**Background**

A hobby shop sells robot kits to beginners and school clubs. It needs a small desktop robot that feels its way with two whiskers: it runs forward until it bumps into something, then turns away. The buyers build it themselves in an evening and run it on desks and hard indoor floors. The maker is a one-person kit workshop with a small mill and lathe. It can't pay for production moulds, and its own labour must stay under an hour a kit.

**Goals**

- Turn away from a bump on either side, and back off from a wall met head-on.
- Feel walls, boxes and chair legs 50 mm high or more, across at least the robot's own width.
- Show by a light that it has reacted.
- Work as soon as it is built, with nothing to program.
- Travel at 0.1 to 0.2 m/s.
- Run for 0.7 h on a charge, and recharge without being opened. The charger is sold apart.

**Constraints**

- Volume: 300 kits a year.
- Cost: parts and materials under €25 a kit, and special tooling under €300 in all.
- Size: no more than 170 mm wide, 130 mm long and 50 mm high, whiskers included, so that it can turn in a desktop maze.
- Mass: under 40 g, so that a fall from a desk does little harm.
- Handling: children pick it up by its drives. A push of 2 N inward on either drive must leave no lasting bend.
- Safety: a jammed drive must not overheat the motor, wiring or energy store.
- Assembly: soldering iron, glue gun and ordinary hand tools only.
- Environment: dry rooms, 10 to 35 °C.

# The design

## How hard can 40 grams push?

The pieces add up to about 34 g. For the push I count only 31 g, or 0.30 N. If the tail carries a fifth and the drives grip with a friction of 0.6, a blocked robot pushes with about 0.30 × 0.8 × 0.6 = 0.14 N. That small force must trip both whiskers at a wall, and it governs the design. The other cases are the 2 N push on a drive and a jammed motor.

## The main choices

| Question | Chosen | Rejected, and why |
|---|---|---|
| Reaction | Two changeover lever switches, each feeding one motor | Controller and bridge: more parts, and a program to load |
| Supply | Two 3.7 V lithium cells with a midpoint | Two AAA cells: about 24 g against 7.6 g, which takes the robot to about 50 g |
| Drive | 16:1 gear motors running on sleeved shafts | Bare motors: 15,000 rpm on the same sleeve gives 2.8 m/s |
| Whiskers | Crossed, each feeling the opposite side | Uncrossed: they would jam on a wall |
| Body | PVC cable trunking with its snap-on lid | Moulded shell: the tool breaks the €300 limit. Printed shell: machine time and clean-up on every kit |

One cell drives forward and the other backward, so a single changeover contact reverses a motor. A bump on the right trips the left switch, the left motor reverses, and the robot pivots left. With both tripped it backs up.

## Whiskers that trip before the drives slip

The hinges are 33 mm apart. Each whisker meets a flat wall about 35 mm beyond the centre line. The hinges lean back 12° with the body, so the wall pushes on an arm of (35 + 16.5) × cos 12° = 50 mm. Measured along the deck, the contact lies 58 mm ahead of the hinge, and wall friction of 0.4 takes back 0.4 × 58 = 23 mm. About 27 mm is left. Uncrossed, with the same hinges and reach, the arm would be 18 mm and friction would lock it.

The plunger sits 3.2 mm from the hinge. A light switch of 0.3 N needs 0.3 × 3.2 = 0.96 N mm, so both trip at 2 × 0.96 / 27 = 0.07 N, half the available push. A 0.7 N switch would need 0.17 N and never trip.

The whiskers are 0.6 mm spring wire about 150 mm long. They pass each other with about 4 mm between centres and droop to 7 or 8 mm above the floor at the tips. They meet a wall about 35 mm ahead of the LEDs. The switch trips at 5° and the lever stops at 12°; after that the wire flexes.

## Drives on splayed legs

The motors lean 30° outward, so the rounded rim of each sleeve runs on the floor. The body stands 12° nose up. The running radius is 1.78 mm: at 940 rpm the rim moves at 0.175 m/s, of which 0.165 m/s points forward. The rest scrubs sideways, left against right.

| Per drive | Value |
|---|---|
| Torque at which the sleeve slips | 0.07 N × 1.78 mm = 0.12 N mm |
| Rated output | 0.1 × 16 × 0.65 = 1.0 N mm |
| Stalled output | 0.5 × 16 × 0.65 = 5.2 N mm |

A blocked robot therefore spins its sleeves and does not stall. Bronze bushes in the bought gear motor carry the shaft, which sees about 0.12 N in running and 2 N when a hand squeezes the drives.

One bent PVC strip, 8 × 1 mm, makes both legs. A 2 N push acts 29 mm below its shoulder. Alone, the strip would see 58 N mm / 1.33 mm³ = 44 MPa, too near PVC's yield of about 50 MPa. A second strip under the belly ties the legs. The lever then counts from the tie, 17.6 mm, and the stress falls to 26 MPa.

## Tail and balance

The cells lie about 32 mm behind the sleeves' contact points, so the tail stays down. It is a 6 mm bead on a wire fork, 71 mm behind those points.

## Packing a 24 × 18 mm body

Two 160 mAh pouch cells on foam tape stand 9.5 mm high between the walls. An upright board behind the leg strap carries sockets, LEDs, fuses and resistors. The fuses are chips 0.7 mm high, since the power switch leaves only 1.6 mm in front of the board; leaded ones are about 3 mm thick. The charge socket opens flush with the belly. The power switch's knob stands out under the nose, 12 mm clear of the floor.

Each outer cell lead has a 0.35 A resettable fuse. Each motor has its own, which holds 0.125 A and should trip by 0.29 A. A jammed motor alone would draw 0.31 A at 3.7 V, so it has 3.7 / 0.31 = 11.9 Ω. A chip fuse of this rating adds at least 1.5 Ω, and the jam draws only 3.7 / 13.4 = 0.28 A, or 0.25 A on a cell drained to 3.4 V: the fuse may never trip, and about 0.9 W heats a 0.4 W motor. Before any kit is sold, each motor needs a thermal cut-out on its can, which is not modelled yet. It must stay closed on a motor that runs at 0.4 W in a 35 °C room, so the can's warmth in running has to be measured before the cut-out's temperature, size and seat can be chosen. It must open before the metal can burn a child's fingers or soften the PVC leg, and a drive must be jammed on full, half-full and nearly empty cells without overheating. Each LED lies across its motor through 150 Ω and lights only in reverse.

Two leads run from each motor round the back of the leg strip to a keyed plug. Four wires drop through one hole in the deck, with 50 mm of slack so that the deck can be laid aside.

## Pieces and how they are made

| Piece | Material | Process at 300 a year | What it asks of the shape |
|---|---|---|---|
| Channel, deck | PVC | Trunking sawn, then milled and drilled | Constant section, openings cut from outside |
| Motor strap, leg tie | PVC | Die-cut and bent hot; a laser would release acid gas | Plain strips, 1.5 mm inside radius at the legs |
| Tail wire | Stainless steel 304 | Wire bending | One radius, 1.2 mm |
| Whiskers | Stainless spring steel 301 | Wire bending | Arcs joined tangentially |
| Bead | Acetal | Turned in one chucking | Bore on the turning axis |
| Drive sleeve | Silicone | Pressed in a two-plate mould | Parting line at the mouth |
| Circuit board | FR4 | Etched and drilled | 1.6 mm plate with a foot |

Motors, switches, cells, connectors, LEDs, fuses, resistors, spade terminals, screws and tape are bought.

## Building and service

1. Cement the tie under the channel. Spring the bead into the fork, slide the fork in and bury it in hot melt.
2. Screw in the power switch, drop in the board and solder its leads while the nose is open. Cement the leg strap over it.
3. Lower in the cells and plug them in. Screw the lever switches to the deck, plug it in and snap it on.
4. Push on the sleeves, stick and tape the motors to the legs, and plug them in.
5. Crimp and solder the whiskers into their terminals, and squeeze these onto the levers, lower whisker first.
6. Trim the legs by hand until it runs straight.

Squeezing the channel's walls frees the deck. A pull tab releases the cells.

## Check against the brief

| Target | Verdict |
|---|---|
| Turns away, backs off | Met on paper: 0.07 N needed, 0.14 N available; to be tested on real walls |
| Obstacles from 50 mm, over its own width | Met in reach: whiskers span 154 mm, drives 76 mm; they meet a flat wall about 30 mm up. Tripping on narrow legs to be tested |
| Light, no program | Met: a reversed motor's LED gets (3.7 − 2) / 150 Ω = 11 mA, and the switches do the steering |
| 0.1 to 0.2 m/s | 0.165 m/s unloaded; to be tested under load |
| 0.7 h a charge | 160 mAh / 0.22 A = 0.73 h; thin margin, to be tested. Not shown yet: age or a cool room can cost a cell more than these 4%. If it falls short, it needs larger cells or thriftier motors |
| Recharge unopened | Met: the socket opens through the belly; the charger needs a three-way JST PH lead |
| 170 × 130 × 50 mm | Met: 154 × 117 × 42 mm |
| Under 40 g | Met by estimate: 23 g bought, 10 g made and 1 g of wire give 34 g, before the thermal cut-outs |
| 2 N on a drive | 26 MPa in the strip; tape, cement and the motor's own shaft and bushes to be tested |
| Jammed drive | Not met: at 3.7 V or less the fuse may not trip; to be tested with the thermal cut-outs |
| Hand tools, an evening | Hand tools: open until the shop says whether crimping pliers count as ordinary; if not, the whiskers and the plugs' leads must come ready crimped. Time: to be tested |
| 300 a year, under an hour's labour | The only mould is a small press mould for the sleeves; labour to be timed |
| €25 and €300 | Not costed: parts, press mould and the strips' cutting die must be priced before release. Served by stock trunking, plain strips, one small press mould and no controller |
| Dry rooms, 10 to 35 °C | Not shown: at 35 °C a motor's fuse holds about a tenth less, some 0.11 A, which is what the motor draws. It must be chosen anew from its maker's derating curve |

Some weak spots stay open. The forward cell drains faster than the other, so a balance charger is needed. The sleeves scrub and will wear; their life has to be measured, to settle how many spares a kit needs. The bead skids sideways in a turn. Changing the cells means taking the deck off. Objects lower than about 30 mm can pass under the whiskers in front, and so can narrow ones up to about 37 mm near the middle, where the wires run higher.

design.py (build123d, millimetres) builds the pieces and their assembly, and ends with product, the parts list, where each made piece names the folder of its shop programs. Its other words: bodies: what moves as one, the first standing still; joins: how the copies of a body hold; joints: a tree, each at 0 in the pose drawn; holds_by: the pair that keeps a setting, or hand, or load; flexible: thin and springy; stops: copies that meet at the end of a range; couples: gears, screws, belts and cables; followers: pushed along until they touch; rolls: how it runs on the floor; cables: drawn only; order: each copy with the way it comes from, and how far; show: about six seconds of the product at work; set: formed after fitting; along: threaded on before the wire is fixed; bends: pressed aside as the other moves; in_place: wound, tied or threaded where it sits; yearly: how many are made in a year; spec: the ratings, loads, sizes and flows of such a product; drives: what moves each axis. Part 1 of 2:

FILE: design.py
"""PVCBOT 7M: a bump robot with two whiskers, cut from PVC cable trunking."""
import math

from build123d import *

# Places are given in the body's frame: x to the robot's left, y back from the deck's front edge, z up from the deck.
PITCH = 12  # the body stands nose up

# Body: 24 x 18 cable trunking with its snap-on lid
BODY_W, BODY_H, WALL = 24, 18, 1
DECK_L, DECK_EDGE_R, FLANGE_H = 41, 1, 6
GROOVE, BARB_H, LEAD_IN, SNAP_PLAY = 0.5, 1.2, 0.8, 0.2
SNAP_GRIP = 0.2  # the barbs spring the walls in by this much, so that the deck can't slide along
BARB_FROM, BARB_RUN_OUT = 12, 3.2  # no barbs in front, where strap and board keep the walls from giving
NOSE_L = 7
FLOOR_Z = WALL - BODY_H
WIRE_HOLE_D, WIRE_HOLE_Y = 4, 17
SCREW_X, SCREW_Y, SCREW_HOLE_D = 7, 7, 2.2
WINDOW_PLAY, WINDOW_R = 0.4, 1  # round knob and charge socket, in the floor

# Motor strap and leg tie: PVC strip, bent hot
STRIP_T, STRIP_W, BEND_R = 1, 8, 1.5
STRAP_Y = STRIP_W / 2 - NOSE_L
STRAP_Z = -6.4  # top of the shoulders
SHOULDER_X = 15.6  # where shoulder and leg would meet
LEG_TILT, LEG_L = 30, 28  # from upright
ARCH_ANGLE, ARCH_R, ARCH_FOOT_R, ARCH_FLAT = 15, 28, 4, 1.2
NOSE_WALL_H = BODY_H + STRAP_Z - STRIP_T

# Gear motor, flat-sided 9 x 7; lengths count from the face of the end cap
MOTOR_D, MOTOR_AF, MOTOR_L = 9, 7, 24
MOTOR_Y, MOTOR_DROP = -2, 5  # the cap lies this far down the leg
CAP_L, CAN_END, TAG_Y, TAG_L = 1, 10.5, 3.4, 1.4
CAN_WALL, CAP_SPIGOT, ROTOR_SHAFT_D, COMMUTATOR_D, ARMATURE_D = 0.3, 3.4, 1, 1.8, 5.6
STACK_FROM, STACK_TO = 4.8, 8.5
MODULE, PINION_Z, WHEEL_Z, BACKLASH = 0.14, 11, 22, 0.03  # four stages, 16:1
STAGES, GEAR_FROM, GEAR_STEP, WHEEL_W, GEAR_PIN_D, END_PLAY = 4, 11.2, 2.4, 1.6, 0.8, 0.05
LAY_Y = MODULE * (PINION_Z + WHEEL_Z) / 2
OUTPUT_FROM = GEAR_FROM + (STAGES - 1) * GEAR_STEP
SHAFT_D, SHAFT_FLAT, SHAFT_OUT, BUSH_D, RUN_PLAY = 2, 1.5, 5.6, 2.6, 0.04
MOTOR_RPM, MOTOR_RATED, MOTOR_STALL, GEAR_EFFICIENCY = 15000, 0.0001, 0.0005, 0.65  # N m
RATIO = (WHEEL_Z / PINION_Z) ** STAGES
TAPE_W, TAPE_T = 12, 0.1

# Drive sleeve
SLEEVE_D, SLEEVE_L, SLEEVE_R, SLEEVE_GAP = 4.5, 6.4, 1, 0.6
SLEEVE_GRIP, SLEEVE_LEAD = 0.4, 0.3  # the bore is this much under the shaft

# Subminiature lever switch: x toward the hinge end, y from the cover's face toward the pins
SWITCH_L, SWITCH_H, SWITCH_T, COVER_H = 12.8, 6.5, 5.8, 4
SWITCH_HOLE_PITCH, SWITCH_HOLE_Y, SWITCH_HOLE_D = 6.5, 5.15, 2.1
SWITCH_PIN_PITCH, SWITCH_PIN_L, SOLDER_D = 5.08, 3, 1.6
SWITCH_ANGLE = 34  # set by swinging the switch on its one screw
CATCH_W, CATCH_T = 3, 0.5
PLUNGER_X, PLUNGER_W, PLUNGER_T = 2.2, 2.9, 1.2
PIVOT, PIVOT_D = (5.4, 0.9), 0.8
LEVER_T, LEVER_W, LEVER_RISE, LEVER_ARM, LEVER_TAB = 0.3, 4, 1.25, 5.6, 6.8
LEVER_SLOPE, LEVER_KNEE = 20, 21
LEVER_TRAVEL, PLUNGER_TRAVEL = 12, 0.75
LEAF_Y, LEAF_T, LEAF_W, LEAF_PRELOAD, CONTACT_GAP = 2.3, 0.08, 2.6, 0.1, 0.3
HEEL_RISE, TONGUE_W, TONGUE_BOW, NOTCH_X, NOTCH_DROP = 0.2, 1, 0.8, 0.95, 0.24
CONTACT_X, CONTACT_D, CONTACT_H = -3.5, 1, 0.4

# Female spade terminal for a 4 mm tab, as wide inside as the lever, and whisker
SPADE_L, SPADE_T, ROLL_R = 7.5, 0.3, 1
SPADE_W = LEVER_W + 2 * SPADE_T
CONTACT_GRIP = 0.03  # spring contacts are this much tight on tab and pin
TERMINAL_L, BARREL_FROM, BARREL_D = 17, 9.5, 2.2
WHISKER_D, WHISKER_SHANK, WHISKER_BLUNT = 0.6, 8, 0.15
HOOK_R, HOOK_L, SOLDER_GAP = 1.2, 1.2, 0.05  # the whisker's root is hooked, and lies flat on the terminal's neck
WHISKER_SWEEP = [(52, 70, 35), (11, 59, 54)]  # turn about the wire, angle, radius
WHISKER_BENDS = {1: [(-11, 36, 7), (-111, 39, 55), *WHISKER_SWEEP],  # the left one dips sooner, and passes under the right
                 -1: [(-44, 38, 25), (-84, 12, 119), *WHISKER_SWEEP]}

# Tail
TAIL_D, TAIL_R, TAIL_ROOT_Y, TAIL_KNEE, TAIL_W = 0.8, 1.2, 43, 0.45, 8.4
TAIL_BAR_Y, AXLE_GAP = 8.3, 0.4  # the wire crosses over ahead of the cells, and its two ends meet in the bead
TAIL_PLAY = 0.3  # between each leg and its wall, so that the fork slides in; the hot melt bridges it
BED_W, BED_H = 1.8, 1.4  # hot melt buries the wire inside the body, and keeps it from the cells
BEAD_D, BEAD_L, BEAD_BORE, BEAD_Y = 6, 5.6, 1, 62  # BEAD_Y is measured along the floor

# Circuit board, upright behind the strap: x across, y up from the floor of the channel
BOARD_W, BOARD_H, BOARD_T = 21.6, 15.8, 1.6  # it fills the channel from wall to wall and from floor to deck
FOOT_W, FOOT_LEAD, FOOT_R, SEAT_PLAY = 12, 0.4, 0.5, 0.1  # its foot stands in a slot in the floor
BOARD_Y = STRIP_W - NOSE_L + BOARD_T
PIN_PITCH = 2.54
LED_X, LED_Y, LED_STAND, LED_HOLE_D = 5.08, 8.4, 12, 0.9
HEADER_X, HEADER_Y, HEADER_H, HEADER_PIN, HEADER_PIN_L, HEADER_HOLE_D = 8, 4.1, 2.5, 0.64, 6, 1
SHROUD_T, KEY_W, KEY_PLAY = 0.6, 1, 0.05
PLUG_L = 14
SLIDE_PADS, LEAD_HOLE_D = ((4.9, 6.3), (LED_X, 10.1)), 0.7  # on each side: to the power switch, and back from it
PIN_TAIL = 1  # clipped leads beyond the board
CHIP_L, CHIP_W, CHIP_H = 3.2, 1.6, 0.7  # fuses and resistors, size 1206
FUSE_XS, FUSE_Y = (1.4, 4.2), 2.3  # on each side: rail fuse and motor fuse, in the gap behind the power switch
RESISTOR_X, RESISTOR_Y = 8.8, 8  # beside the LED's outer leg, under the strap
DAB_W, DAB_H, DAB_T = 8, 3, 1.4  # white hot melt over the live pins that stand in the gap above the strap
WIRE_D, CELL_WIRE_D, LINK_D = 1.4, 0.9, 0.5

# Keyed sockets on the back of the board: ways, pitch, thickness
DECK_WAYS, DECK_SOCKET_Y = (4, 2, 3.6), 14  # green, red, black, green
CELL_WAYS, CELL_SOCKET_Y = (3, 1.5, 3.2), 10.1  # plus, midpoint, minus
SOCKET_L, SOCKET_DEPTH, SOCKET_END, SOCKET_WALL, SOCKET_PIN_D, PLUG_OUT = 4.6, 3.2, 1.45, 0.5, 0.5, 3

# Charge socket, mouth down and flush with the belly: JST PH S3B-PH-K, for the three-way lead of a two-cell balance charger
CHARGE_W, CHARGE_T, CHARGE_L, CHARGE_DEPTH, CHARGE_PITCH, CHARGE_PIN_Y = 7.9, 4.8, 7.6, 4.8, 2, 5.35

# Power switch, screwed to the floor of the nose; its knob stands out under the belly
SLIDE_Y, SLIDE_L, SLIDE_W, SLIDE_H, SLIDE_TRAVEL = -3.5, 10.6, 5.8, 4.5, 3
EAR_L, EAR_T, EAR_PITCH, COLLAR_H, LUG_ROWS, LUG_H = 19.5, 0.5, 15, 1, 2.5, 2
KNOB_W, KNOB_L = 3, 7

# Lithium pouch cells 401830: they drop in between the walls, and end inside the body
CELL_W, CELL_T, CELL_L, CELL_HEAD, CELL_Y = 18, 4, 30, 3.5, 10
CELL_TAB_X = 5  # plus on the left, minus on the right
FOAM_T, PULL_TAB = 1.5, 4  # stretch-release foam tape beds the cells; its bare end stands out at the rear, and is pulled to free them


def sin(degrees):
    return math.sin(math.radians(degrees))


def cos(degrees):
    return math.cos(math.radians(degrees))


def tan(degrees):
    return sin(degrees) / cos(degrees)


# ---------------------------------------------------------------- places
SIDES = (1, -1)  # left, right


def motor_in_body(side):
    """Origin on the end cap, z down the shaft, x square to the flats and toward the leg."""
    down, out = Vector(side * sin(LEG_TILT), 0, -cos(LEG_TILT)), Vector(side * cos(LEG_TILT), 0, sin(LEG_TILT))
    cap = Vector(side * SHOULDER_X, MOTOR_Y, STRAP_Z) + down * MOTOR_DROP + out * (MOTOR_AF / 2)
    return Plane(cap, x_dir=-out, z_dir=down).location


def ride_height():
    """Height of the deck's front edge when the rounded rims of the sleeves touch the floor."""
    tip = Plane(Rot(-PITCH, 0, 0) * motor_in_body(1) * Pos(0, 0, MOTOR_L + SLEEVE_GAP + SLEEVE_L - SLEEVE_R))
    return SLEEVE_R - tip.origin.Z + (SLEEVE_D / 2 - SLEEVE_R) * math.sqrt(1 - tip.z_dir.Z ** 2)


BODY = Pos(0, 0, ride_height()) * Rot(-PITCH, 0, 0)
BEAD = Pos(0, BEAD_Y, BEAD_D / 2) * Rot(0, 90, 0)
BOARD = BODY * Plane((0, BOARD_Y, FLOOR_Z), x_dir=(1, 0, 0), z_dir=(0, -1, 0)).location
BOARD_FACE, BOARD_BACK = BOARD * Pos(0, 0, BOARD_T), BOARD * Rot(0, 180, 0)
MOTOR = {s: BODY * motor_in_body(s) for s in SIDES}
SWITCH = {s: BODY * Pos(s * SCREW_X, SCREW_Y, SWITCH_T / 2) * Rot(0, 0, s * SWITCH_ANGLE) * Rot(0, 90 - 90 * s, 0)
          * Pos(SWITCH_HOLE_PITCH / 2, -SWITCH_HOLE_Y, 0) for s in SIDES}
LEVER_HEEL = Vector(PIVOT[0], PIVOT[1] - LEVER_RISE)
LEVER_BEND = LEVER_HEEL - Vector(cos(LEVER_SLOPE), sin(LEVER_SLOPE)) * LEVER_ARM
TAB_WAY = -Vector(cos(LEVER_SLOPE + LEVER_KNEE), sin(LEVER_SLOPE + LEVER_KNEE))
TERMINAL = {s: SWITCH[s] * Plane(LEVER_BEND + TAB_WAY * 0.3, x_dir=TAB_WAY, z_dir=(0, 0, 1)).location for s in SIDES}
WHISKER_SEAT = Vector(BARREL_FROM, (WHISKER_D - LEVER_T) / 2 + SOLDER_GAP, 0)
WHISKER = {s: TERMINAL[s] * Pos(WHISKER_SEAT) * Rot(90 - 90 * s, 0, 0) for s in SIDES}
HEADER = {s: BOARD_FACE * Pos(s * HEADER_X, HEADER_Y) * Rot(0, 0, 90 - 90 * s) for s in SIDES}
RIB_X = BODY_W / 2 - WALL - SNAP_PLAY
NECK_X = RIB_X - GROOVE
DECK_SOCKET, CELL_SOCKET = BOARD_BACK * Pos(0, DECK_SOCKET_Y), BOARD_BACK * Pos(0, CELL_SOCKET_Y)
SLIDE = BODY * Pos(0, SLIDE_Y, FLOOR_Z)
CELL = [BODY * Pos(0, CELL_Y, FLOOR_Z + FOAM_T + k * CELL_T) for k in (0, 1)]


def both_sides(half):
    """A symmetric outline from its right half."""
    return [*half, *[(-x, y) for x, y in reversed(half)]]


# ---------------------------------------------------------------- body
def channel_outline():
    """Section of the trunking's base, from its underside: the walls step in and end in a rib for the lid's barbs."""
    out, ledge, top = BODY_W / 2, BODY_H - FLANGE_H - SNAP_PLAY, BODY_H - WALL
    catch = BODY_H - FLANGE_H + BARB_H + SNAP_PLAY
    return both_sides([(out, 0), (out, ledge), (NECK_X, ledge), (NECK_X, catch), (RIB_X, catch), (RIB_X, top - LEAD_IN), (NECK_X, top),
                       (RIB_X - WALL, top), (RIB_X - WALL, catch + WALL), (NECK_X - WALL, catch + WALL), (NECK_X - WALL, ledge - WALL),
                       (out - WALL, ledge - WALL), (out - WALL, WALL)])


def deck_outline():
    """Section of the trunking's lid, from its top. A squeeze on the channel's walls lets the barbs go."""
    out, inner, tip = BODY_W / 2, BODY_W / 2 - WALL, NECK_X - SNAP_GRIP
    return both_sides([(out, 0), (out, -FLANGE_H), (inner, -FLANGE_H), (tip, LEAD_IN - FLANGE_H),
                       (tip, BARB_H - FLANGE_H), (inner, BARB_H - FLANGE_H), (inner, -WALL)])


STEP_Y = NOSE_L + BOARD_Y + SEAT_PLAY  # from the nose, as is CHARGE_END
CHARGE_END = NOSE_L + BOARD_Y + CHARGE_T + WINDOW_PLAY
FOOT_SLOT_L, FOOT_SLOT_W = FOOT_W + 2 * FOOT_R, BOARD_T + 2 * SEAT_PLAY
CHARGE_WINDOW_W = CHARGE_W + 2 * WINDOW_PLAY
KNOB_SLOT_L, KNOB_SLOT_W = KNOB_W + SLIDE_TRAVEL + 2 * WINDOW_PLAY, KNOB_W + 2 * WINDOW_PLAY


def power_switch_holes(y):  # the knob's slot and two screw holes, through the part that is being built
    with BuildSketch(mode=Mode.PRIVATE) as holes:
        with Locations((0, y)):
            RectangleRounded(KNOB_SLOT_L, KNOB_SLOT_W, WINDOW_R)
            with GridLocations(EAR_PITCH, 0, 2, 1):
                Circle(SCREW_HOLE_D / 2)
    extrude(holes.sketch, WALL, both=True, mode=Mode.SUBTRACT)


def make_channel():
    with BuildPart() as channel:
        with BuildSketch(Plane.XZ):
            Polygon(*channel_outline(), align=None)
        extrude(amount=NOSE_L + DECK_L, dir=(0, 1, 0))
        with Locations((0, 0, NOSE_WALL_H)):  # seat for the strap; the board's upper corners bear on the step
            Box(BODY_W, STEP_Y, BODY_H, align=(Align.CENTER, Align.MIN, Align.MIN), mode=Mode.SUBTRACT)
        with BuildSketch():  # slot for the board's foot and window for the charge socket
            with Locations((0, STEP_Y - FOOT_SLOT_W / 2)):
                SlotCenterToCenter(FOOT_SLOT_L, FOOT_SLOT_W)
            with Locations((0, CHARGE_END)):
                RectangleRounded(CHARGE_WINDOW_W, CHARGE_END - STEP_Y + WINDOW_R, WINDOW_R, align=(Align.CENTER, Align.MAX))
        extrude(amount=WALL, mode=Mode.SUBTRACT)
        power_switch_holes(NOSE_L + SLIDE_Y)
    return channel.part


DECK_HOLES = [(0, WIRE_HOLE_Y, WIRE_HOLE_D), *[(s * SCREW_X, SCREW_Y, SCREW_HOLE_D) for s in SIDES]]


def make_deck():
    with BuildPart() as deck:
        with BuildSketch(Plane.XZ) as section:
            Polygon(*deck_outline(), align=None)
            fillet(section.vertices().group_by(Axis.Y)[-1], DECK_EDGE_R)
        extrude(amount=DECK_L, dir=(0, 1, 0))
        with BuildSketch(Plane.XY.offset(-FLANGE_H)):  # the barbs are milled away in front
            RectangleRounded(BODY_W - 2 * WALL, 2 * (BARB_FROM + BARB_RUN_OUT), BARB_RUN_OUT)
        extrude(amount=BARB_H, mode=Mode.SUBTRACT)
        for x, y, d in DECK_HOLES:
            with Locations((x, y, 0)):
                Hole(d / 2)
    return deck.part


# A strip's half, from its middle outward: (flat, then bend angle, inside radius); a negative angle folds down.
LEG_BEND = 90 - LEG_TILT
SETBACK = (BEND_R + STRIP_T) * tan(LEG_BEND / 2)
ARCH_HALF = (ARCH_R + STRIP_T + ARCH_FOOT_R) * sin(ARCH_ANGLE) + ARCH_FLAT * cos(ARCH_ANGLE) + ARCH_FLAT / 2
ARCH_RISE = (ARCH_R + STRIP_T + ARCH_FOOT_R) * (1 - cos(ARCH_ANGLE)) + ARCH_FLAT * sin(ARCH_ANGLE)
STRAP_RUN = [(ARCH_FLAT / 2, -ARCH_ANGLE, ARCH_R), (ARCH_FLAT, ARCH_ANGLE, ARCH_FOOT_R),
             (SHOULDER_X - SETBACK - ARCH_HALF, -LEG_BEND, BEND_R), (LEG_L - SETBACK, 0, 0)]
TIE_DROP = BODY_H + STRAP_Z
TIE_X = SHOULDER_X + TIE_DROP * tan(LEG_TILT) - STRIP_T / cos(LEG_TILT)
TIE_TAB = LEG_L - TIE_DROP / cos(LEG_TILT) + STRIP_T * tan(LEG_TILT)  # ends flush with the leg
TIE_RUN = [(TIE_X - SETBACK, -LEG_BEND, BEND_R), (TIE_TAB - SETBACK, 0, 0)]


def make_strip(run):
    """A symmetric bent strip; the origin is the middle of its top face."""
    with BuildPart() as strip:
        with BuildSketch(Plane.XZ):
            with BuildLine():
                rims = []
                for depth in (0, STRIP_T):
                    at, way = Vector(0, -depth), Vector(1, 0)
                    for flat, angle, radius in run:
                        at = Line(at, at + way * flat) @ 1
                        if angle:
                            arc = JernArc(at, way, radius + (depth if angle > 0 else STRIP_T - depth), angle)
                            at, way = arc @ 1, arc % 1
                    rims.append(at)
                Line(*rims)
                Line((0, 0), (0, -STRIP_T))
            make_face()
            mirror(about=Plane.YZ)
        extrude(amount=STRIP_W / 2, both=True)
    return strip.part


def make_motor_strap():
    return make_strip(STRAP_RUN)


def make_leg_tie():
    with BuildPart() as tie:
        add(make_strip(TIE_RUN))
        power_switch_holes(SLIDE_Y - STRAP_Y)
    return tie.part


# ---------------------------------------------------------------- whiskers and tail
HOOK_TIP = Vector(-HOOK_R, 0, -HOOK_R - HOOK_L)


def make_whisker(side):
    """Named for the side of its switch. From its hook it runs through the crimp, heading +x, dips, and sweeps across the nose to the other side."""
    with BuildPart() as whisker:
        with BuildLine() as path:
            TangentArc(Line(HOOK_TIP, HOOK_TIP + (0, 0, HOOK_L)) @ 1, (0, 0, 0), tangent=(0, 0, 1))
            at, way, toward = Line((0, 0, 0), (WHISKER_SHANK, 0, 0)) @ 1, Vector(1, 0, 0), Vector(0, 0, -1)
            for turn, angle, radius in WHISKER_BENDS[side]:
                toward = toward.rotate(Axis((0, 0, 0), way), side * turn)
                at = TangentArc(at, at + (way * sin(angle) + toward * (1 - cos(angle))) * radius, tangent=way) @ 1
                way, toward = way * cos(angle) + toward * sin(angle), toward * cos(angle) - way * sin(angle)
        with BuildSketch(Plane(HOOK_TIP)):
            Circle(WHISKER_D / 2)
        sweep(path=path.line)
        chamfer(whisker.faces().filter_by(GeomType.PLANE).edges(), WHISKER_BLUNT)
    return whisker.part


def make_left_whisker():
    return make_whisker(1)


def make_right_whisker():
    return make_whisker(-1)


TAIL_X, TAIL_Z = BODY_W / 2 - WALL - TAIL_PLAY - TAIL_D / 2, FLOOR_Z + TAIL_D / 2  # the legs lie on the floor, beside the walls
TAIL = BODY * Pos(0, TAIL_ROOT_Y, TAIL_Z)


def tail_corners():
    axle = (TAIL.inverse() * BEAD).position
    half = [Vector(AXLE_GAP / 2, 0, 0) + axle, Vector(TAIL_W / 2, 0, 0) + axle, Vector(TAIL_W / 2, 0, 0) + axle * TAIL_KNEE,
            Vector(TAIL_X, 0, 0), Vector(TAIL_X, TAIL_BAR_Y - TAIL_ROOT_Y, 0)]
    return [*half, *[Vector(-p.X, p.Y, p.Z) for p in reversed(half)]]


def make_tail_wire():
    """A fork whose turned-in ends are the bead's axle. They are sprung apart to take the bead, before the fork is glued in."""
    corners = tail_corners()
    with BuildPart() as tail:
        with BuildLine() as path:
            at = corners[0]
            for before, corner, after in zip(corners, corners[1:], corners[2:]):
                come, go = (corner - before).normalized(), (after - corner).normalized()
                setback = TAIL_R * tan(come.get_angle(go) / 2)
                Line(at, corner - come * setback)
                at = TangentArc(corner - come * setback, corner + go * setback, tangent=come) @ 1
            Line(at, corners[-1])
        with BuildSketch(Plane(corners[0], z_dir=(1, 0, 0))):
            Circle(TAIL_D / 2)
        sweep(path=path.line)
    return tail.part


def make_tail_bed():  # about the tail wire's origin
    span, front, rear = BODY_W - 2 * WALL, TAIL_BAR_Y - TAIL_ROOT_Y - TAIL_D / 2, DECK_L - TAIL_ROOT_Y
    ahead = (Align.CENTER, Align.MIN)
    with BuildPart() as bed:
        with BuildSketch(Plane.XY.offset(-TAIL_D / 2)):
            with Locations((0, front)):
                Rectangle(span, rear - front, align=ahead)
            with Locations((0, front + BED_W)):
                Rectangle(span - 2 * BED_W, rear - front, align=ahead, mode=Mode.SUBTRACT)
        extrude(amount=BED_H)
        with BuildSketch(Plane.XY.offset(-TAIL_D / 2)):  # the wire's room
            with Locations((0, front)):
                Rectangle(span, rear - front, align=ahead)
            with Locations((0, front + TAIL_D)):
                RectangleRounded(2 * TAIL_X - TAIL_D, -front, TAIL_R - TAIL_D / 2, align=ahead, mode=Mode.SUBTRACT)
        extrude(amount=TAIL_D, mode=Mode.SUBTRACT)
    return bed.part


def make_bead():
    with BuildPart() as bead:
        Sphere(BEAD_D / 2)
        Cylinder(BEAD_D, BEAD_L, mode=Mode.INTERSECT)
        Hole(BEAD_BORE / 2)
    return bead.part


# ---------------------------------------------------------------- drive
UP = (Align.CENTER, Align.CENTER, Align.MIN)
SLEEVE_DEPTH = SHAFT_OUT - SLEEVE_GAP


def rod(d, start, end, at=(0, 0), mode=Mode.ADD):
    """A round feature along z, in the part that is being built."""
    with Locations((*at, start)):
        Cylinder(d / 2, end - start, align=UP, mode=mode)


def block(xs, ys, zs, mode=Mode.ADD):
    """A square feature between two values of x, y and z, in the part that is being built."""
    with Locations((min(xs), min(ys), min(zs))):
        Box(*(abs(b - a) for a, b in (xs, ys, zs)), align=Align.MIN, mode=mode)


def make_drive_sleeve():
    with BuildPart() as sleeve:
        Cylinder(SLEEVE_D / 2, SLEEVE_L, align=UP)
        fillet(sleeve.edges().sort_by(Axis.Z)[-1], SLEEVE_R)
        with BuildSketch():  # for the 2 mm D shaft, whose flat drives it
            Circle((SHAFT_D - SLEEVE_GRIP) / 2)
            split(bisect_by=Plane.YZ.offset(SHAFT_FLAT - SHAFT_D / 2 - SLEEVE_GRIP / 2), keep=Keep.BOTTOM)
        extrude(amount=SLEEVE_DEPTH, mode=Mode.SUBTRACT)
        chamfer(sleeve.faces().sort_by(Axis.Z)[0].inner_wires()[0].edges(), SLEEVE_LEAD)
    return sleeve.part


def can_section(z, inset=0):
    with BuildSketch(Plane.XY.offset(z), mode=Mode.PRIVATE) as section:
        Circle(MOTOR_D / 2 - inset)
        Rectangle(MOTOR_AF - 2 * inset, MOTOR_D, mode=Mode.INTERSECT)
    return section.sketch


def gear_section(z, teeth, turn=0):
    """Involute teeth of 20 degrees; the first points along +y, turned on by turn."""
    pitch = MODULE * teeth / 2
    base, root, tip = pitch * cos(20), pitch - 1.25 * MODULE, pitch + MODULE

    def involute(r):
        roll = math.acos(min(base / r, 1))
        return math.degrees(math.tan(roll) - roll)

    def flank(tooth, hand, r):
        half = math.degrees((math.pi * MODULE - BACKLASH) / (4 * pitch)) + involute(pitch) - involute(r)
        angle = 90 + turn + tooth * 360 / teeth + hand * half
        return r * cos(angle), r * sin(angle)

    with BuildSketch(Plane.XY.offset(z), mode=Mode.PRIVATE) as section:
        with BuildLine():
            for k in range(teeth):
                ThreePointArc(*(flank(k, -1, r) for r in (root, pitch, tip)))
                Line(flank(k, -1, tip), flank(k, 1, tip))
                ThreePointArc(*(flank(k, 1, r) for r in (tip, pitch, root)))
                Line(flank(k, 1, root), flank(k + 1, -1, root))
        make_face()
    return section.sketch


def make_motor_can():
    with BuildPart() as can:
        extrude(can_section(CAP_L), CAN_END - CAP_L)
        chamfer(can.faces().sort_by(Axis.Z)[-1].edges(), 0.2)
        extrude(can_section(CAP_L, CAN_WALL), CAN_END - CAP_L - CAN_WALL, mode=Mode.SUBTRACT)
        rod(BUSH_D, CAP_L, CAN_END, mode=Mode.SUBTRACT)
        block((-MOTOR_AF, MOTOR_AF), (-0.6, 0.6), (CAP_L, CAP_L + 0.7), Mode.SUBTRACT)  # notches for the cap's keys
        with GridLocations(MOTOR_AF - 1, MOTOR_AF - 1, 2, 2), Locations((0, 0, CAN_END - 1.1)):  # staking windows
            Box(0.8, 0.8, 0.6, mode=Mode.SUBTRACT)
    return can.part


def brush_strip(hand, mode=Mode.ADD):
    """Solder tag and the spring leaf that lies on the commutator."""
    touch = COMMUTATOR_D / 2
    block((-0.6, 0.6), (hand * (TAG_Y - 0.1), hand * (TAG_Y + 0.1)), (-TAG_L, 2.8), mode)
    block((0, hand * (touch + 0.1)), (hand * (TAG_Y - 0.1), hand * (TAG_Y + 0.1)), (1.8, 2.8), mode)
    block((hand * touch, hand * (touch + 0.1)), (-hand * 0.5, hand * TAG_Y), (1.8, 2.8), mode)


def make_motor_cap():
    with BuildPart() as cap:
        extrude(can_section(0), CAP_L)
        extrude(can_section(CAP_L, CAN_WALL), CAP_SPIGOT - CAP_L)
        block((-MOTOR_AF / 2, MOTOR_AF / 2), (-0.6, 0.6), (CAP_L, CAP_L + 0.7))
        rod(4, -0.5, 0)
        rod(ARMATURE_D, CAP_L, CAP_SPIGOT, mode=Mode.SUBTRACT)
        rod(ROTOR_SHAFT_D + RUN_PLAY, 0, CAP_L, mode=Mode.SUBTRACT)  # rear bearing
        for hand in SIDES:
            brush_strip(hand, Mode.SUBTRACT)
    return cap.part


def make_motor_brush():
    with BuildPart() as brush:
        brush_strip(1)
    return brush.part


def make_motor_magnet():
    with BuildPart() as magnet:
        extrude(can_section(STACK_FROM - 0.5, CAN_WALL), STACK_TO - STACK_FROM + 1)
        rod(ARMATURE_D + 0.4, 0, CAN_END, mode=Mode.SUBTRACT)
        split(bisect_by=Plane.XZ.offset(-1.5), keep=Keep.BOTTOM)
    return magnet.part


def make_rotor_bush():
    with BuildPart() as bush:
        rod(BUSH_D, CAN_END - 1, CAN_END)
        rod(ROTOR_SHAFT_D + RUN_PLAY, 0, CAN_END, mode=Mode.SUBTRACT)
    return bush.part


def make_motor_rotor():
    with BuildPart() as rotor:
        rod(ROTOR_SHAFT_D, END_PLAY, GEAR_FROM)
        rod(COMMUTATOR_D, CAP_L + 0.3, STACK_FROM)
        rod(COMMUTATOR_D, STACK_FROM, CAN_END - 1 - END_PLAY)
        with BuildSketch(Plane.XY.offset(STACK_FROM)):  # three pole shoes
            Circle(ARMATURE_D / 2)
            Circle(ARMATURE_D / 2 - 0.5, mode=Mode.SUBTRACT)
            with PolarLocations(ARMATURE_D / 2, 3, 60):
                Rectangle(2, 0.8, mode=Mode.SUBTRACT)
            with PolarLocations(1.5, 3):
                Rectangle(1.9, 0.9)
        extrude(amount=STACK_TO - STACK_FROM)
        with BuildSketch(Plane.XY.offset(STACK_FROM - 0.8)):  # windings
            with PolarLocations(1.4, 3):
                RectangleRounded(1.3, 2, 0.4)
        extrude(amount=STACK_TO - STACK_FROM + 1.6)
        extrude(gear_section(CAN_END + END_PLAY, PINION_Z), GEAR_FROM + GEAR_STEP - CAN_END - 2 * END_PLAY)
    return rotor.part


def make_cluster_gear():
    with BuildPart() as gear:
        extrude(gear_section(0, WHEEL_Z, 180 / WHEEL_Z), WHEEL_W)
        extrude(gear_section(WHEEL_W, PINION_Z), 2 * GEAR_STEP - WHEEL_W - END_PLAY)
        Hole((GEAR_PIN_D + RUN_PLAY) / 2)
    return gear.part


def make_gear_case():
    with BuildPart() as case:
        extrude(can_section(CAN_END), MOTOR_L - CAN_END)
        chamfer(case.faces().filter_by(Axis.Z).edges(), 0.2)
        extrude(can_section(CAN_END, CAN_WALL), OUTPUT_FROM + GEAR_STEP - CAN_END, mode=Mode.SUBTRACT)
        rod(GEAR_PIN_D, CAN_END, MOTOR_L, (0, LAY_Y))  # fixed pin of the first and third gear
        rod(1.6, CAN_END, GEAR_FROM - END_PLAY, (0, LAY_Y))
        rod(BUSH_D, CAN_END, MOTOR_L, mode=Mode.SUBTRACT)
        with GridLocations(MOTOR_AF - 1, MOTOR_AF - 1, 2, 2), Locations((0, 0, MOTOR_L - 1.1)):  # staking marks
            Box(0.8, 0.8, 0.6, mode=Mode.SUBTRACT)
    return case.part


def make_output_bush():
    with BuildPart() as bush:
        rod(BUSH_D, OUTPUT_FROM + WHEEL_W + END_PLAY, MOTOR_L)
        rod(SHAFT_D + RUN_PLAY, 0, MOTOR_L, mode=Mode.SUBTRACT)
    return bush.part


def make_output_shaft():
    with BuildPart() as shaft:
        rod(SHAFT_D, OUTPUT_FROM, MOTOR_L + SHAFT_OUT)
        chamfer(shaft.edges().sort_by(Axis.Z)[-1], 0.3)
        block((SHAFT_FLAT - SHAFT_D / 2, SHAFT_D), (-SHAFT_D, SHAFT_D), (MOTOR_L + SLEEVE_GAP, MOTOR_L + SHAFT_OUT), Mode.SUBTRACT)
        rod(BUSH_D, MOTOR_L + END_PLAY, MOTOR_L + SLEEVE_GAP)  # thrust collar
        rod(GEAR_PIN_D, GEAR_FROM + GEAR_STEP, OUTPUT_FROM)  # carries the second gear
        extrude(gear_section(OUTPUT_FROM, WHEEL_Z, 180 / WHEEL_Z), WHEEL_W)
    return shaft.part


def make_motor_tape(side):
    """Pulled tight round gear case, leg and tie."""
    with BuildPart() as tape:
        with BuildSketch(Plane.XY.offset(CAN_END)):
            with BuildLine():
                front, back = (side * (STRAP_Y - MOTOR_Y + k * STRIP_W / 2) for k in (-1, 1))
                leg, tie = MOTOR_AF / 2, MOTOR_AF / 2 + 2 * STRIP_T
                corner = Vector(-leg, math.sqrt(MOTOR_D ** 2 - MOTOR_AF ** 2) / 2)
                ends = []
                for hand, y in ((1, max(front, back)), (-1, min(front, back))):
                    x = leg if abs(y) > MOTOR_D / 2 else tie
                    lean = math.degrees(math.atan2(y, x) + hand * math.acos(MOTOR_D / 2 / math.hypot(x, y)))
                    touch = Vector(cos(lean), sin(lean)) * (MOTOR_D / 2)
                    RadiusArc((corner.X, hand * corner.Y), touch, hand * MOTOR_D / 2)
                    Polyline(touch, *sorted({(x, y), (tie, y)}))
                    ends.append((tie, y))
                Line(*ends)
                Line(corner, (corner.X, -corner.Y))
            bundle = make_face()
            offset(amount=TAPE_T)
            add(bundle, mode=Mode.SUBTRACT)
        extrude(amount=TAPE_W)
    return tape.part


# ---------------------------------------------------------------- lever switch
ACROSS = (-SWITCH_T / 2, SWITCH_T / 2)


def catch_lugs(mode):
    for hand in SIDES:
        block((-CATCH_W / 2, CATCH_W / 2), (COVER_H, SWITCH_H - 0.2), (hand * (SWITCH_T / 2 - CATCH_T), hand * SWITCH_T / 2), mode)


def catch_studs(mode):
    for hand in SIDES:
        block((-0.7, 0.7), (COVER_H + 0.8, COVER_H + 1.6), (hand * (SWITCH_T / 2 - CATCH_T), hand * SWITCH_T / 2), mode)


def make_switch_cover():
    with BuildPart() as cover:
        block((-SWITCH_L / 2, SWITCH_L / 2), (0, COVER_H), ACROSS)
        catch_lugs(Mode.ADD)
        catch_studs(Mode.SUBTRACT)
        block((-5.8, 4.2), (0.8, COVER_H), (-2.1, 2.1), Mode.SUBTRACT)  # contact room
        block((4.2, 5.8), (1.8, COVER_H), (-2.1, 2.1), Mode.SUBTRACT)
        block((PLUNGER_X - PLUNGER_T / 2 - 0.05, PLUNGER_X + PLUNGER_T / 2 + 0.05), (0, COVER_H), (-PLUNGER_W / 2 - 0.05, PLUNGER_W / 2 + 0.05), Mode.SUBTRACT)
        for turn in (0, LEVER_TRAVEL):  # the ends of the heel's slot are the lever's stops
            with Locations(Pos(*PIVOT) * Rot(0, 0, -turn)):
                Box(LEVER_T, LEVER_RISE, LEVER_W + 0.2, align=(Align.CENTER, Align.MAX, Align.CENTER), mode=Mode.SUBTRACT)
        rod(PIVOT_D + 0.06, -SWITCH_T / 2 + 0.3, SWITCH_T / 2 - 0.3, PIVOT, Mode.SUBTRACT)
    return cover.part


def switch_pin(k, top, mode=Mode.ADD):
    block((k * SWITCH_PIN_PITCH - 0.45, k * SWITCH_PIN_PITCH + 0.45), (top, SWITCH_H + SWITCH_PIN_L), (-0.25, 0.25), mode)
    with Locations((k * SWITCH_PIN_PITCH, SWITCH_H + SWITCH_PIN_L - 0.4)):
        Sphere(SOLDER_D / 2, mode=mode)


def make_switch_base():
    with BuildPart() as base:
        block((-SWITCH_L / 2, SWITCH_L / 2), (COVER_H, SWITCH_H), ACROSS)
        catch_lugs(Mode.SUBTRACT)
        catch_studs(Mode.ADD)
        with Locations(*[(hand * SWITCH_HOLE_PITCH / 2, SWITCH_HOLE_Y) for hand in SIDES]):
            Hole(SWITCH_HOLE_D / 2)
        for k in (-1, 0, 1):
            switch_pin(k, COVER_H, Mode.SUBTRACT)
    return base.part


ON_BASE = (COVER_H - 0.3, COVER_H)
LEAF_MID = LEAF_Y + LEAF_T / 2
NOTCH = (NOTCH_X, LEAF_MID + NOTCH_DROP)
CONTACT_XS, CONTACT_ZS = (CONTACT_X - CONTACT_D / 2, CONTACT_X + CONTACT_D / 2), (-CONTACT_D / 2, CONTACT_D / 2)
CLOSED_Y = LEAF_MID - CONTACT_H / 2 + LEAF_PRELOAD  # the closed contact's face holds the leaf's tip back from where it would spring
POST_TOP = 1.85


def make_common_pin():
    with BuildPart() as pin:
        switch_pin(1, POST_TOP)
        block((NOTCH_X - 0.15, SWITCH_PIN_PITCH), ON_BASE, CONTACT_ZS)  # bracket with the notch for the leaf's tongue
        block((NOTCH_X - 0.15, NOTCH_X + 0.3), (LEAF_Y, COVER_H), CONTACT_ZS)
        block((0, NOTCH_X), (NOTCH[1] - 0.15, NOTCH[1] + LEAF_T), CONTACT_ZS, Mode.SUBTRACT)
    return pin.part


def make_open_pin():
    with BuildPart() as pin:
        switch_pin(0, ON_BASE[0])
        block((CONTACT_XS[0], 0), ON_BASE, CONTACT_ZS)  # contact under the leaf's tip
        block(CONTACT_XS, (CLOSED_Y + CONTACT_H + CONTACT_GAP, COVER_H), CONTACT_ZS)
    return pin.part


def make_closed_pin():
    with BuildPart() as pin:
        switch_pin(-1, POST_TOP)
        block((-SWITCH_PIN_PITCH, CONTACT_XS[1]), (POST_TOP, CLOSED_Y), CONTACT_ZS)  # contact over the leaf's tip
    return pin.part


def make_contact_leaf():
    """Over-centre spring, hooked on the common pin. Its bowed tongue stands in a notch below the blade, and so keeps the blade taut,
    its tip pressed on the closed contact and the plunger out. When the plunger has taken the blade down past the notch, 0.3 in and
    at 5 degrees of the lever, the tip snaps to the open contact; it snaps back at 3 degrees."""
    tip, root, heel = CONTACT_X - 0.6, CONTACT_X + 0.9, LEAF_MID - HEEL_RISE
    with BuildPart() as leaf:
        with BuildSketch():
            with BuildLine():
                FilletPolyline((tip, LEAF_MID), (PLUNGER_X + 0.7, LEAF_MID), (SWITCH_PIN_PITCH - 0.8, heel), (SWITCH_PIN_PITCH + 0.65, heel), radius=1)
                offset(amount=LEAF_T / 2)
            make_face()
        extrude(amount=LEAF_W / 2, both=True)
        switch_pin(1, POST_TOP, Mode.SUBTRACT)
        block((root, NOTCH_X + 0.5), (0, COVER_H), (-TONGUE_W / 2 - 0.1, TONGUE_W / 2 + 0.1), Mode.SUBTRACT)
        with BuildSketch():
            with BuildLine():
                ThreePointArc((root - LEAF_T, LEAF_MID), ((root + NOTCH_X) / 2, LEAF_MID - TONGUE_BOW), NOTCH)
                offset(amount=LEAF_T / 2)
            make_face()
        extrude(amount=TONGUE_W / 2, both=True)
        with Locations((CONTACT_X, LEAF_MID, 0)):
            Cylinder(CONTACT_D / 2, CONTACT_H, rotation=(90, 0, 0))
    return leaf.part


PLUNGER_CROWN = LEVER_HEEL.Y - (LEVER_HEEL.X - PLUNGER_X) * tan(LEVER_SLOPE) + (LEVER_T + PLUNGER_T) / 2 / cos(LEVER_SLOPE)


def make_switch_plunger():
    with BuildPart() as plunger:
        block((PLUNGER_X - PLUNGER_T / 2, PLUNGER_X + PLUNGER_T / 2), (PLUNGER_CROWN, LEAF_Y), (-PLUNGER_W / 2, PLUNGER_W / 2))
        rod(PLUNGER_T, -PLUNGER_W / 2, PLUNGER_W / 2, (PLUNGER_X, PLUNGER_CROWN))
        block((PLUNGER_X - 1, PLUNGER_X + 1), (0.8, 1.1), (-PLUNGER_W / 2, PLUNGER_W / 2))  # collar
    return plunger.part


def make_switch_lever():
    with BuildPart() as lever:
        with BuildSketch():
            with BuildLine():
                FilletPolyline(PIVOT, LEVER_HEEL, LEVER_BEND, LEVER_BEND + TAB_WAY * LEVER_TAB, radius=LEVER_T)
                offset(amount=LEVER_T / 2)
            make_face()
        extrude(amount=LEVER_W / 2, both=True)
        block((1, SWITCH_L / 2), (-COVER_H, PIVOT[1]), (-0.6, 0.6), Mode.SUBTRACT)  # window between the two legs
        rod(PIVOT_D, -SWITCH_T / 2 + 0.35, SWITCH_T / 2 - 0.35, PIVOT)
    return lever.part


def make_spade_terminal():
    """As crimped. Along +x; the lever's tab lies in y = 0 between the two side walls, and the two rolls are squeezed down on it from +y."""
    floor = -LEVER_T / 2 - SPADE_T
    with BuildPart() as terminal:
        with BuildSketch(Plane.YZ):
            centre = (floor + ROLL_R + 0.25, SPADE_W / 2 - ROLL_R)
            for inset, mode in ((0, Mode.ADD), (SPADE_T, Mode.SUBTRACT)):
                with Locations(centre):
                    Circle(ROLL_R - inset, mode=mode)
                with Locations((floor + inset, SPADE_W / 2 - inset)):
                    Rectangle(centre[0] - floor - inset, SPADE_W / 2 - inset if inset == 0 else SPADE_W / 2, align=(Align.MIN, Align.MAX), mode=mode)
            with Locations((LEVER_T / 2 - CONTACT_GRIP, centre[1] - ROLL_R)):
                Rectangle(centre[0] - LEVER_T / 2 + CONTACT_GRIP, SPADE_T, align=Align.MIN)
            mirror(about=Plane.XZ)
        extrude(amount=SPADE_L)
        with BuildSketch(Plane.XZ.offset(-floor)):  # neck
            Polygon((SPADE_L, -SPADE_W / 2 + SPADE_T), (BARREL_FROM, -BARREL_D / 2), (TERMINAL_L, -BARREL_D / 2 + 0.3), (TERMINAL_L, BARREL_D / 2 - 0.3),
                    (BARREL_FROM, BARREL_D / 2), (SPADE_L, SPADE_W / 2 - SPADE_T), align=None)
        extrude(amount=-SPADE_T)
        for start, length in ((BARREL_FROM, 3.4), (TERMINAL_L - 3, 3)):  # two crimps, each folded in from both sides
            with BuildSketch(Plane.YZ.offset(start)):
                with Locations((floor, 0)):
                    Rectangle(1.1, BARREL_D, align=(Align.MIN, Align.CENTER))
                with Locations(*[(floor + 1.1, hand * (BARREL_D / 2 - 0.6)) for hand in SIDES]):
                    Circle(0.6)
                with Locations((WHISKER_SEAT.Y, 0)):
                    Circle(WHISKER_D / 2, mode=Mode.SUBTRACT)
            extrude(amount=length)
        with Locations(*[(BARREL_FROM + x, floor + 1.7, 0) for x in (1.1, 2.3)]):  # the crimping die's ribs
            Box(0.4, 0.4, 2 * BARREL_D, mode=Mode.SUBTRACT)
    return terminal.part


def make_pan_screw(head_d, head_h, length):
    """M2, with a cross recess."""
    with BuildPart() as screw:
        rod(head_d, 0, head_h)
        fillet(screw.edges().sort_by(Axis.Z)[-1], 0.9)
        rod(2, -length, 0)
        with BuildSketch(Plane.XY.offset(head_h)):
            Rectangle(2.2, 0.5)
            Rectangle(0.5, 2.2)
        extrude(amount=-0.9, mode=Mode.SUBTRACT)
    return screw.part


def make_switch_screw():  # JIS B 1111 M2 x 10
    return make_pan_screw(3.5, 1.3, 10)


def make_switch_nut():  # ISO 10511 M2, locked by its nylon ring, a flat toward the wall
    with BuildPart() as nut:
        with BuildSketch():
            RegularPolygon(2, 6, major_radius=False)
        extrude(amount=1.6)
        rod(3.6, 1.6, 2.2)
        Hole(1)
    return nut.part


# ---------------------------------------------------------------- board, plugs and cells
PAIR = (-PIN_PITCH / 2, PIN_PITCH / 2)
CHARGE_PINS = [i * CHARGE_PITCH for i in (1, 0, -1)]
PIN_END = -BOARD_T - PIN_TAIL


def socket_pins(ways, pitch, _):
    return [((ways - 1) / 2 - k) * pitch for k in range(ways)]


def make_circuit_board():
    with BuildPart() as board:
        with BuildSketch() as outline:
            Polygon(*both_sides([(FOOT_W / 2, -WALL), (FOOT_W / 2, 0), (BOARD_W / 2, 0), (BOARD_W / 2, BOARD_H)]), align=None)
            fillet(outline.vertices().group_by(Axis.Y)[1].sort_by(Axis.X)[1:3], FOOT_R)
            chamfer(outline.vertices().group_by(Axis.Y)[0], FOOT_LEAD)
        extrude(amount=BOARD_T)
        for d, places in ((LED_HOLE_D, [(s * LED_X + p, LED_Y) for s in SIDES for p in PAIR]),
                          (HEADER_HOLE_D, [(s * HEADER_X, HEADER_Y + p) for s in SIDES for p in PAIR]),
                          (LEAD_HOLE_D, [(s * x, y) for s in SIDES for x, y in SLIDE_PADS]),
                          (LEAD_HOLE_D, [(x, CHARGE_PIN_Y) for x in CHARGE_PINS]),
                          (LEAD_HOLE_D, [(x, CELL_SOCKET_Y) for x in socket_pins(*CELL_WAYS)]),
                          (LEAD_HOLE_D, [(x, DECK_SOCKET_Y) for x in socket_pins(*DECK_WAYS)])):
            with Locations(*places):
                Hole(d / 2)
    return board.part


def make_pin_cover():
    with BuildPart() as cover:
        Box(DAB_W, DAB_H, DAB_T, align=UP)
        fillet(cover.edges().group_by(Axis.Z)[1] + cover.edges().group_by(Axis.Z)[2], 0.5)
        for x in socket_pins(*DECK_WAYS):
            rod(SOCKET_PIN_D, 0, PIN_TAIL, (x, 0), Mode.SUBTRACT)
    return cover.part


def make_led():
    with BuildPart() as led:
        rod(3, LED_STAND, LED_STAND + 5.4)
        fillet(led.edges().sort_by(Axis.Z)[-1], 1.45)
        rod(3.8, LED_STAND, LED_STAND + 1)
    return led.part


def make_led_leg():
    with BuildPart() as leg:
        block((-0.25, 0.25), (-0.25, 0.25), (PIN_END, LED_STAND))
    return leg.part


def make_chip():  # fuse or resistor
    with BuildPart() as chip:
        Box(CHIP_W, CHIP_L, CHIP_H, align=UP)
    return chip.part


def make_motor_header():  # shrouded on two sides; the +x wall has the slot for the plug's key
    inside, top = PIN_PITCH / 2 + KEY_PLAY, HEADER_H + HEADER_PIN_L
    with BuildPart() as header:
        Box(2 * (inside + SHROUD_T), 2 * PIN_PITCH, top, align=UP)
        block((-inside, inside), (-PIN_PITCH, PIN_PITCH), (HEADER_H, top), Mode.SUBTRACT)
        chamfer(header.edges().group_by(Axis.Z)[-1].filter_by(Axis.Y).sort_by(Axis.X)[1:3], 0.3)
        block((0, PIN_PITCH), (-KEY_W / 2 - KEY_PLAY, KEY_W / 2 + KEY_PLAY), (HEADER_H, top), Mode.SUBTRACT)
        with Locations(*[(0, p, PIN_END) for p in PAIR]):
            Box(HEADER_PIN, HEADER_PIN, top - PIN_END, align=UP)
    return header.part


def make_motor_plug():
    """Two-way crimp housing, 2.54 mm pitch; the latch windows and the key face +x."""
    with BuildPart() as plug:
        Box(PIN_PITCH, 2 * PIN_PITCH, PLUG_L, align=UP)
        with Locations(*[(0, p, 0) for p in PAIR]):
            Box(HEADER_PIN - CONTACT_GRIP, HEADER_PIN - CONTACT_GRIP, 7, align=UP, mode=Mode.SUBTRACT)
        chamfer([edge for mouth in plug.faces().sort_by(Axis.Z)[0].inner_wires() for edge in mouth.edges()], 0.3)
        block((0, PIN_PITCH / 2 + SHROUD_T), (-KEY_W / 2, KEY_W / 2), (0, HEADER_PIN_L))  # key
        with Locations(*[(0, p, PLUG_L - 3) for p in PAIR]):
            Box(1.8, 1.8, 3, align=UP, mode=Mode.SUBTRACT)
        with Locations(*[(PIN_PITCH / 2, p, 5) for p in PAIR]):
            Box(0.8, 1.4, 3, align=UP, mode=Mode.SUBTRACT)
    return plug.part


def make_power_switch():  # a panel switch on its head: z = 0 is the face that lies on the floor
    with BuildPart() as switch:
        Box(SLIDE_L, SLIDE_W, SLIDE_H, align=UP)
        Box(EAR_L, SLIDE_W, EAR_T, align=UP)
        with GridLocations(EAR_PITCH, 0, 2, 1):  # collars, tapped M2
            Cylinder(1.6, COLLAR_H, align=UP)
            Hole(1)
        with Locations((0, 0, EAR_T)):
            Box(KNOB_W + 2 * SLIDE_TRAVEL + 0.4, SLIDE_W - 1, SLIDE_H - 2 * EAR_T - 1, align=UP, mode=Mode.SUBTRACT)
        Box(KNOB_W + SLIDE_TRAVEL, KNOB_W + 0.1, EAR_T, align=UP, mode=Mode.SUBTRACT)
        with Locations((0, 0, SLIDE_H)), GridLocations(SLIDE_TRAVEL, LUG_ROWS, 3, 2):
            Box(1, 0.4, LUG_H, align=UP)
    return switch.part


def make_power_knob():
    with BuildPart() as knob:
        block((-KNOB_W / 2, KNOB_W / 2), (-KNOB_W / 2, KNOB_W / 2), (-KNOB_L, EAR_T + END_PLAY))
        chamfer(knob.edges().group_by(Axis.Z)[0], 0.3)
        with Locations((0, 0, EAR_T + END_PLAY)):
            Box(KNOB_W + SLIDE_TRAVEL + 0.2, SLIDE_W - 1 - 2 * END_PLAY, SLIDE_H - 2 * EAR_T - 1 - 2 * END_PLAY, align=UP)
    return knob.part


def make_slide_screw():  # ISO 7045 M2 x 3
    return make_pan_screw(4, 1.6, 3)


MOUTH = SOCKET_L - SOCKET_DEPTH


def make_socket(ways):  # upright board socket; the slot in its -y wall takes the plug's key
    pins, thick = socket_pins(*ways), ways[2]
    half = pins[0] + SOCKET_END
    with BuildPart() as socket:
        Box(2 * half, thick, SOCKET_L, align=UP)
        block((SOCKET_WALL - half, half - SOCKET_WALL), (SOCKET_WALL - thick / 2, thick / 2 - SOCKET_WALL), (MOUTH, SOCKET_L), Mode.SUBTRACT)
        block((-KEY_W / 2 - KEY_PLAY, KEY_W / 2 + KEY_PLAY), (-thick / 2, 0), (MOUTH, SOCKET_L), Mode.SUBTRACT)
        for x in pins:
            rod(SOCKET_PIN_D, PIN_END, SOCKET_L - 0.6, (x, 0))
    return socket.part


def make_plug(ways, wire):  # it ends in a flange for the fingernails
    pins, thick = socket_pins(*ways), ways[2]
    half, end = pins[0] + SOCKET_END - SOCKET_WALL, SOCKET_L + PLUG_OUT
    with BuildPart() as plug:
        block((-half, half), (SOCKET_WALL - thick / 2, thick / 2 - SOCKET_WALL), (MOUTH, end))
        chamfer(plug.edges().group_by(Axis.Z)[0], 0.3)
        block((-KEY_W / 2, KEY_W / 2), (-thick / 2, 0), (MOUTH + 0.3, SOCKET_L))
        block((-half - SOCKET_WALL, half + SOCKET_WALL), (SOCKET_WALL - thick / 2, thick / 2), (end - 1, end))
        for x in pins:
            rod(SOCKET_PIN_D - CONTACT_GRIP, MOUTH, SOCKET_L - 0.4, (x, 0), Mode.SUBTRACT)
            rod(wire + 0.1, end - 2, end, (x, 0), Mode.SUBTRACT)
    return plug.part


def make_cell_socket():
    return make_socket(CELL_WAYS)


def make_cell_plug():
    return make_plug(CELL_WAYS, CELL_WIRE_D)


def make_deck_socket():
    return make_socket(DECK_WAYS)


def make_deck_plug():
    return make_plug(DECK_WAYS, WIRE_D)


def make_charge_socket():  # it lies on the back of the board, with its mouth toward -y
    half, floor = CHARGE_W / 2 - SOCKET_WALL, CHARGE_DEPTH - WALL
    with BuildPart() as socket:
        block((-CHARGE_W / 2, CHARGE_W / 2), (-WALL, CHARGE_L - WALL), (0, CHARGE_T))
        block((-half, half), (-WALL, floor), (0.8, CHARGE_T - SOCKET_WALL), Mode.SUBTRACT)
        block((-1.3, 1.3), (-WALL, floor), (0.8, CHARGE_T), Mode.SUBTRACT)  # key slot
        for x in CHARGE_PINS:
            rod(SOCKET_PIN_D, PIN_END, 0, (x, CHARGE_PIN_Y))
            with Locations((x, floor, 2)):
                Cylinder(SOCKET_PIN_D / 2, 3.4, align=UP, rotation=(90, 0, 0))
    return socket.part

def make_cell_pouch():
    with BuildPart() as pouch:
        block((-CELL_W / 2, CELL_W / 2), (CELL_HEAD, CELL_L), (0, CELL_T))
        fillet(pouch.edges(), 0.7)
        block((-CELL_W / 2 + 1, CELL_W / 2 - 1), (0, CELL_HEAD + 1), (0, 0.4))  # sealed terrace
    return pouch.part


def make_cell_pad():
    with BuildPart() as pad:
        block((-CELL_W / 2, CELL_W / 2), (CELL_HEAD, CELL_L + PULL_TAB), (-FOAM_T, 0))
    return pad.part


def make_cell_protection():  # the cell's own taped protection board
    with BuildPart() as protection:
        block((-CELL_W / 2 + 1.5, CELL_W / 2 - 1.5), (0, CELL_HEAD - 0.1), (0.4, 1.2))
        with Locations(*[(x, CELL_HEAD / 2, 1.2) for x in (-1.8, 1.8)]):
            Box(2.9, 1.6, 1.1, align=UP)
    return protection.part


# ---------------------------------------------------------------- assembly
def gear_place(side, stage):
    """The first and third cluster gear run on the fixed pin, the second on the output shaft."""
    on_pin = stage % 2 == 0
    return MOTOR[side] * Pos(0, LAY_Y * on_pin, GEAR_FROM + stage * GEAR_STEP) * Rot(0, 0, 180 * on_pin)


if __name__ == "__main__":
    can, cap, brush, magnet, rotor_bush = make_motor_can(), make_motor_cap(), make_motor_brush(), make_motor_magnet(), make_rotor_bush()
    rotor, gear, case, output_bush, shaft = make_motor_rotor(), make_cluster_gear(), make_gear_case(), make_output_bush(), make_output_shaft()
    cover, base, leaf, plunger, lever = make_switch_cover(), make_switch_base(), make_contact_leaf(), make_switch_plunger(), make_switch_lever()
    common_pin, open_pin, closed_pin = make_common_pin(), make_open_pin(), make_closed_pin()
    sleeve, terminal, screw, nut = make_drive_sleeve(), make_spade_terminal(), make_switch_screw(), make_switch_nut()
    led, led_leg, header, plug = make_led(), make_led_leg(), make_motor_header(), make_motor_plug()
    pouch, protection, slide_screw, chip = make_cell_pouch(), make_cell_protection(), make_slide_screw(), make_chip()
    assembly = Compound(children=[
        BODY * Pos(0, -NOSE_L, -BODY_H) * make_channel(),  # Channel-1
        BODY * make_deck(),  # Deck-1
        BODY * Pos(0, STRAP_Y, STRAP_Z + ARCH_RISE) * make_motor_strap(),  # Motor strap-1
        BODY * Pos(0, STRAP_Y, -BODY_H) * make_leg_tie(),  # Leg tie-1
        TAIL * make_tail_wire(),  # Tail wire-1
        TAIL * make_tail_bed(),  # Tail bed-1
        BEAD * make_bead(),  # Bead-1
        *[MOTOR[s] * can for s in SIDES],  # Motor can
        *[MOTOR[s] * cap for s in SIDES],  # Motor cap
        *[MOTOR[s] * Rot(0, 0, a) * brush for s in SIDES for a in (0, 180)],  # Motor brush
        *[MOTOR[s] * Rot(0, 0, a) * magnet for s in SIDES for a in (0, 180)],  # Motor magnet
        *[MOTOR[s] * rotor_bush for s in SIDES],  # Rotor bush
        *[MOTOR[s] * rotor for s in SIDES],  # Motor rotor
        *[gear_place(s, 0) * gear for s in SIDES],  # First gear
        *[gear_place(s, 1) * gear for s in SIDES],  # Second gear
        *[gear_place(s, 2) * gear for s in SIDES],  # Third gear
        *[MOTOR[s] * case for s in SIDES],  # Gear case
        *[MOTOR[s] * output_bush for s in SIDES],  # Output bush
        *[MOTOR[s] * shaft for s in SIDES],  # Output shaft
        *[MOTOR[s] * Pos(0, 0, MOTOR_L + SLEEVE_GAP) * sleeve for s in SIDES],  # Drive sleeve
        MOTOR[1] * make_motor_tape(1),  # Left motor tape-1
        MOTOR[-1] * make_motor_tape(-1),  # Right motor tape-1
        *[SWITCH[s] * cover for s in SIDES],  # Switch cover
        *[SWITCH[s] * base for s in SIDES],  # Switch base
        *[SWITCH[s] * common_pin for s in SIDES],  # Common pin
        *[SWITCH[s] * open_pin for s in SIDES],  # Open pin
        *[SWITCH[s] * closed_pin for s in SIDES],  # Closed pin
        *[SWITCH[s] * leaf for s in SIDES],  # Contact leaf
        *[SWITCH[s] * plunger for s in SIDES],  # Switch plunger
        *[SWITCH[s] * lever for s in SIDES],  # Switch lever
        *[BODY * Pos(s * SCREW_X, SCREW_Y, SWITCH_T) * screw for s in SIDES],  # Switch screw
        *[BODY * Pos(s * SCREW_X, SCREW_Y, -WALL) * Rot(180, 0, 90) * nut for s in SIDES],  # Switch nut
        *[TERMINAL[s] * terminal for s in SIDES],  # Spade terminal
        WHISKER[1] * make_left_whisker(),  # Left whisker-1
        WHISKER[-1] * make_right_whisker(),  # Right whisker-1
        BOARD * make_circuit_board(),  # Circuit board-1
        *[BOARD_FACE * Pos(s * LED_X, LED_Y) * led for s in SIDES],  # LED
        *[BOARD_FACE * Pos(s * LED_X + p, LED_Y) * led_leg for s in SIDES for p in PAIR],  # LED leg
        *[HEADER[s] * header for s in SIDES],  # Motor header
        *[HEADER[s] * Pos(0, 0, HEADER_H) * plug for s in SIDES],  # Motor plug
        *[BOARD_FACE * Pos(s * FUSE_XS[0], FUSE_Y) * chip for s in SIDES],  # Rail fuse
        *[BOARD_FACE * Pos(s * FUSE_XS[1], FUSE_Y) * chip for s in SIDES],  # Motor fuse
        *[BOARD_FACE * Pos(s * RESISTOR_X, RESISTOR_Y) * Rot(0, 0, 90) * chip for s in SIDES],  # LED resistor
        BOARD_FACE * Pos(0, DECK_SOCKET_Y) * make_pin_cover(),  # Pin cover-1
        SLIDE * make_power_switch(),  # Power switch-1
        SLIDE * Pos(SLIDE_TRAVEL / 2, 0) * make_power_knob(),  # Power knob-1
        *[SLIDE * Pos(s * EAR_PITCH / 2, 0, -WALL - STRIP_T) * Rot(180, 0, 0) * slide_screw for s in SIDES],  # Slide screw
        BOARD_BACK * make_charge_socket(),  # Charge socket-1
        DECK_SOCKET * make_deck_socket(),  # Deck socket-1
        DECK_SOCKET * make_deck_plug(),  # Deck plug-1
        CELL_SOCKET * make_cell_socket(),  # Cell socket-1
        CELL_SOCKET * make_cell_plug(),  # Cell plug-1
        CELL[0] * make_cell_pad(),  # Cell pad-1
        *[place * pouch for place in CELL],  # Cell pouch
        *[place * protection for place in CELL],  # Cell protection
    ])


# ---------------------------------------------------------------- product
HAND = {1: "left", -1: "right"}
NO = {1: 1, -1: 2}
GEARS = ("First gear", "Second gear", "Third gear")
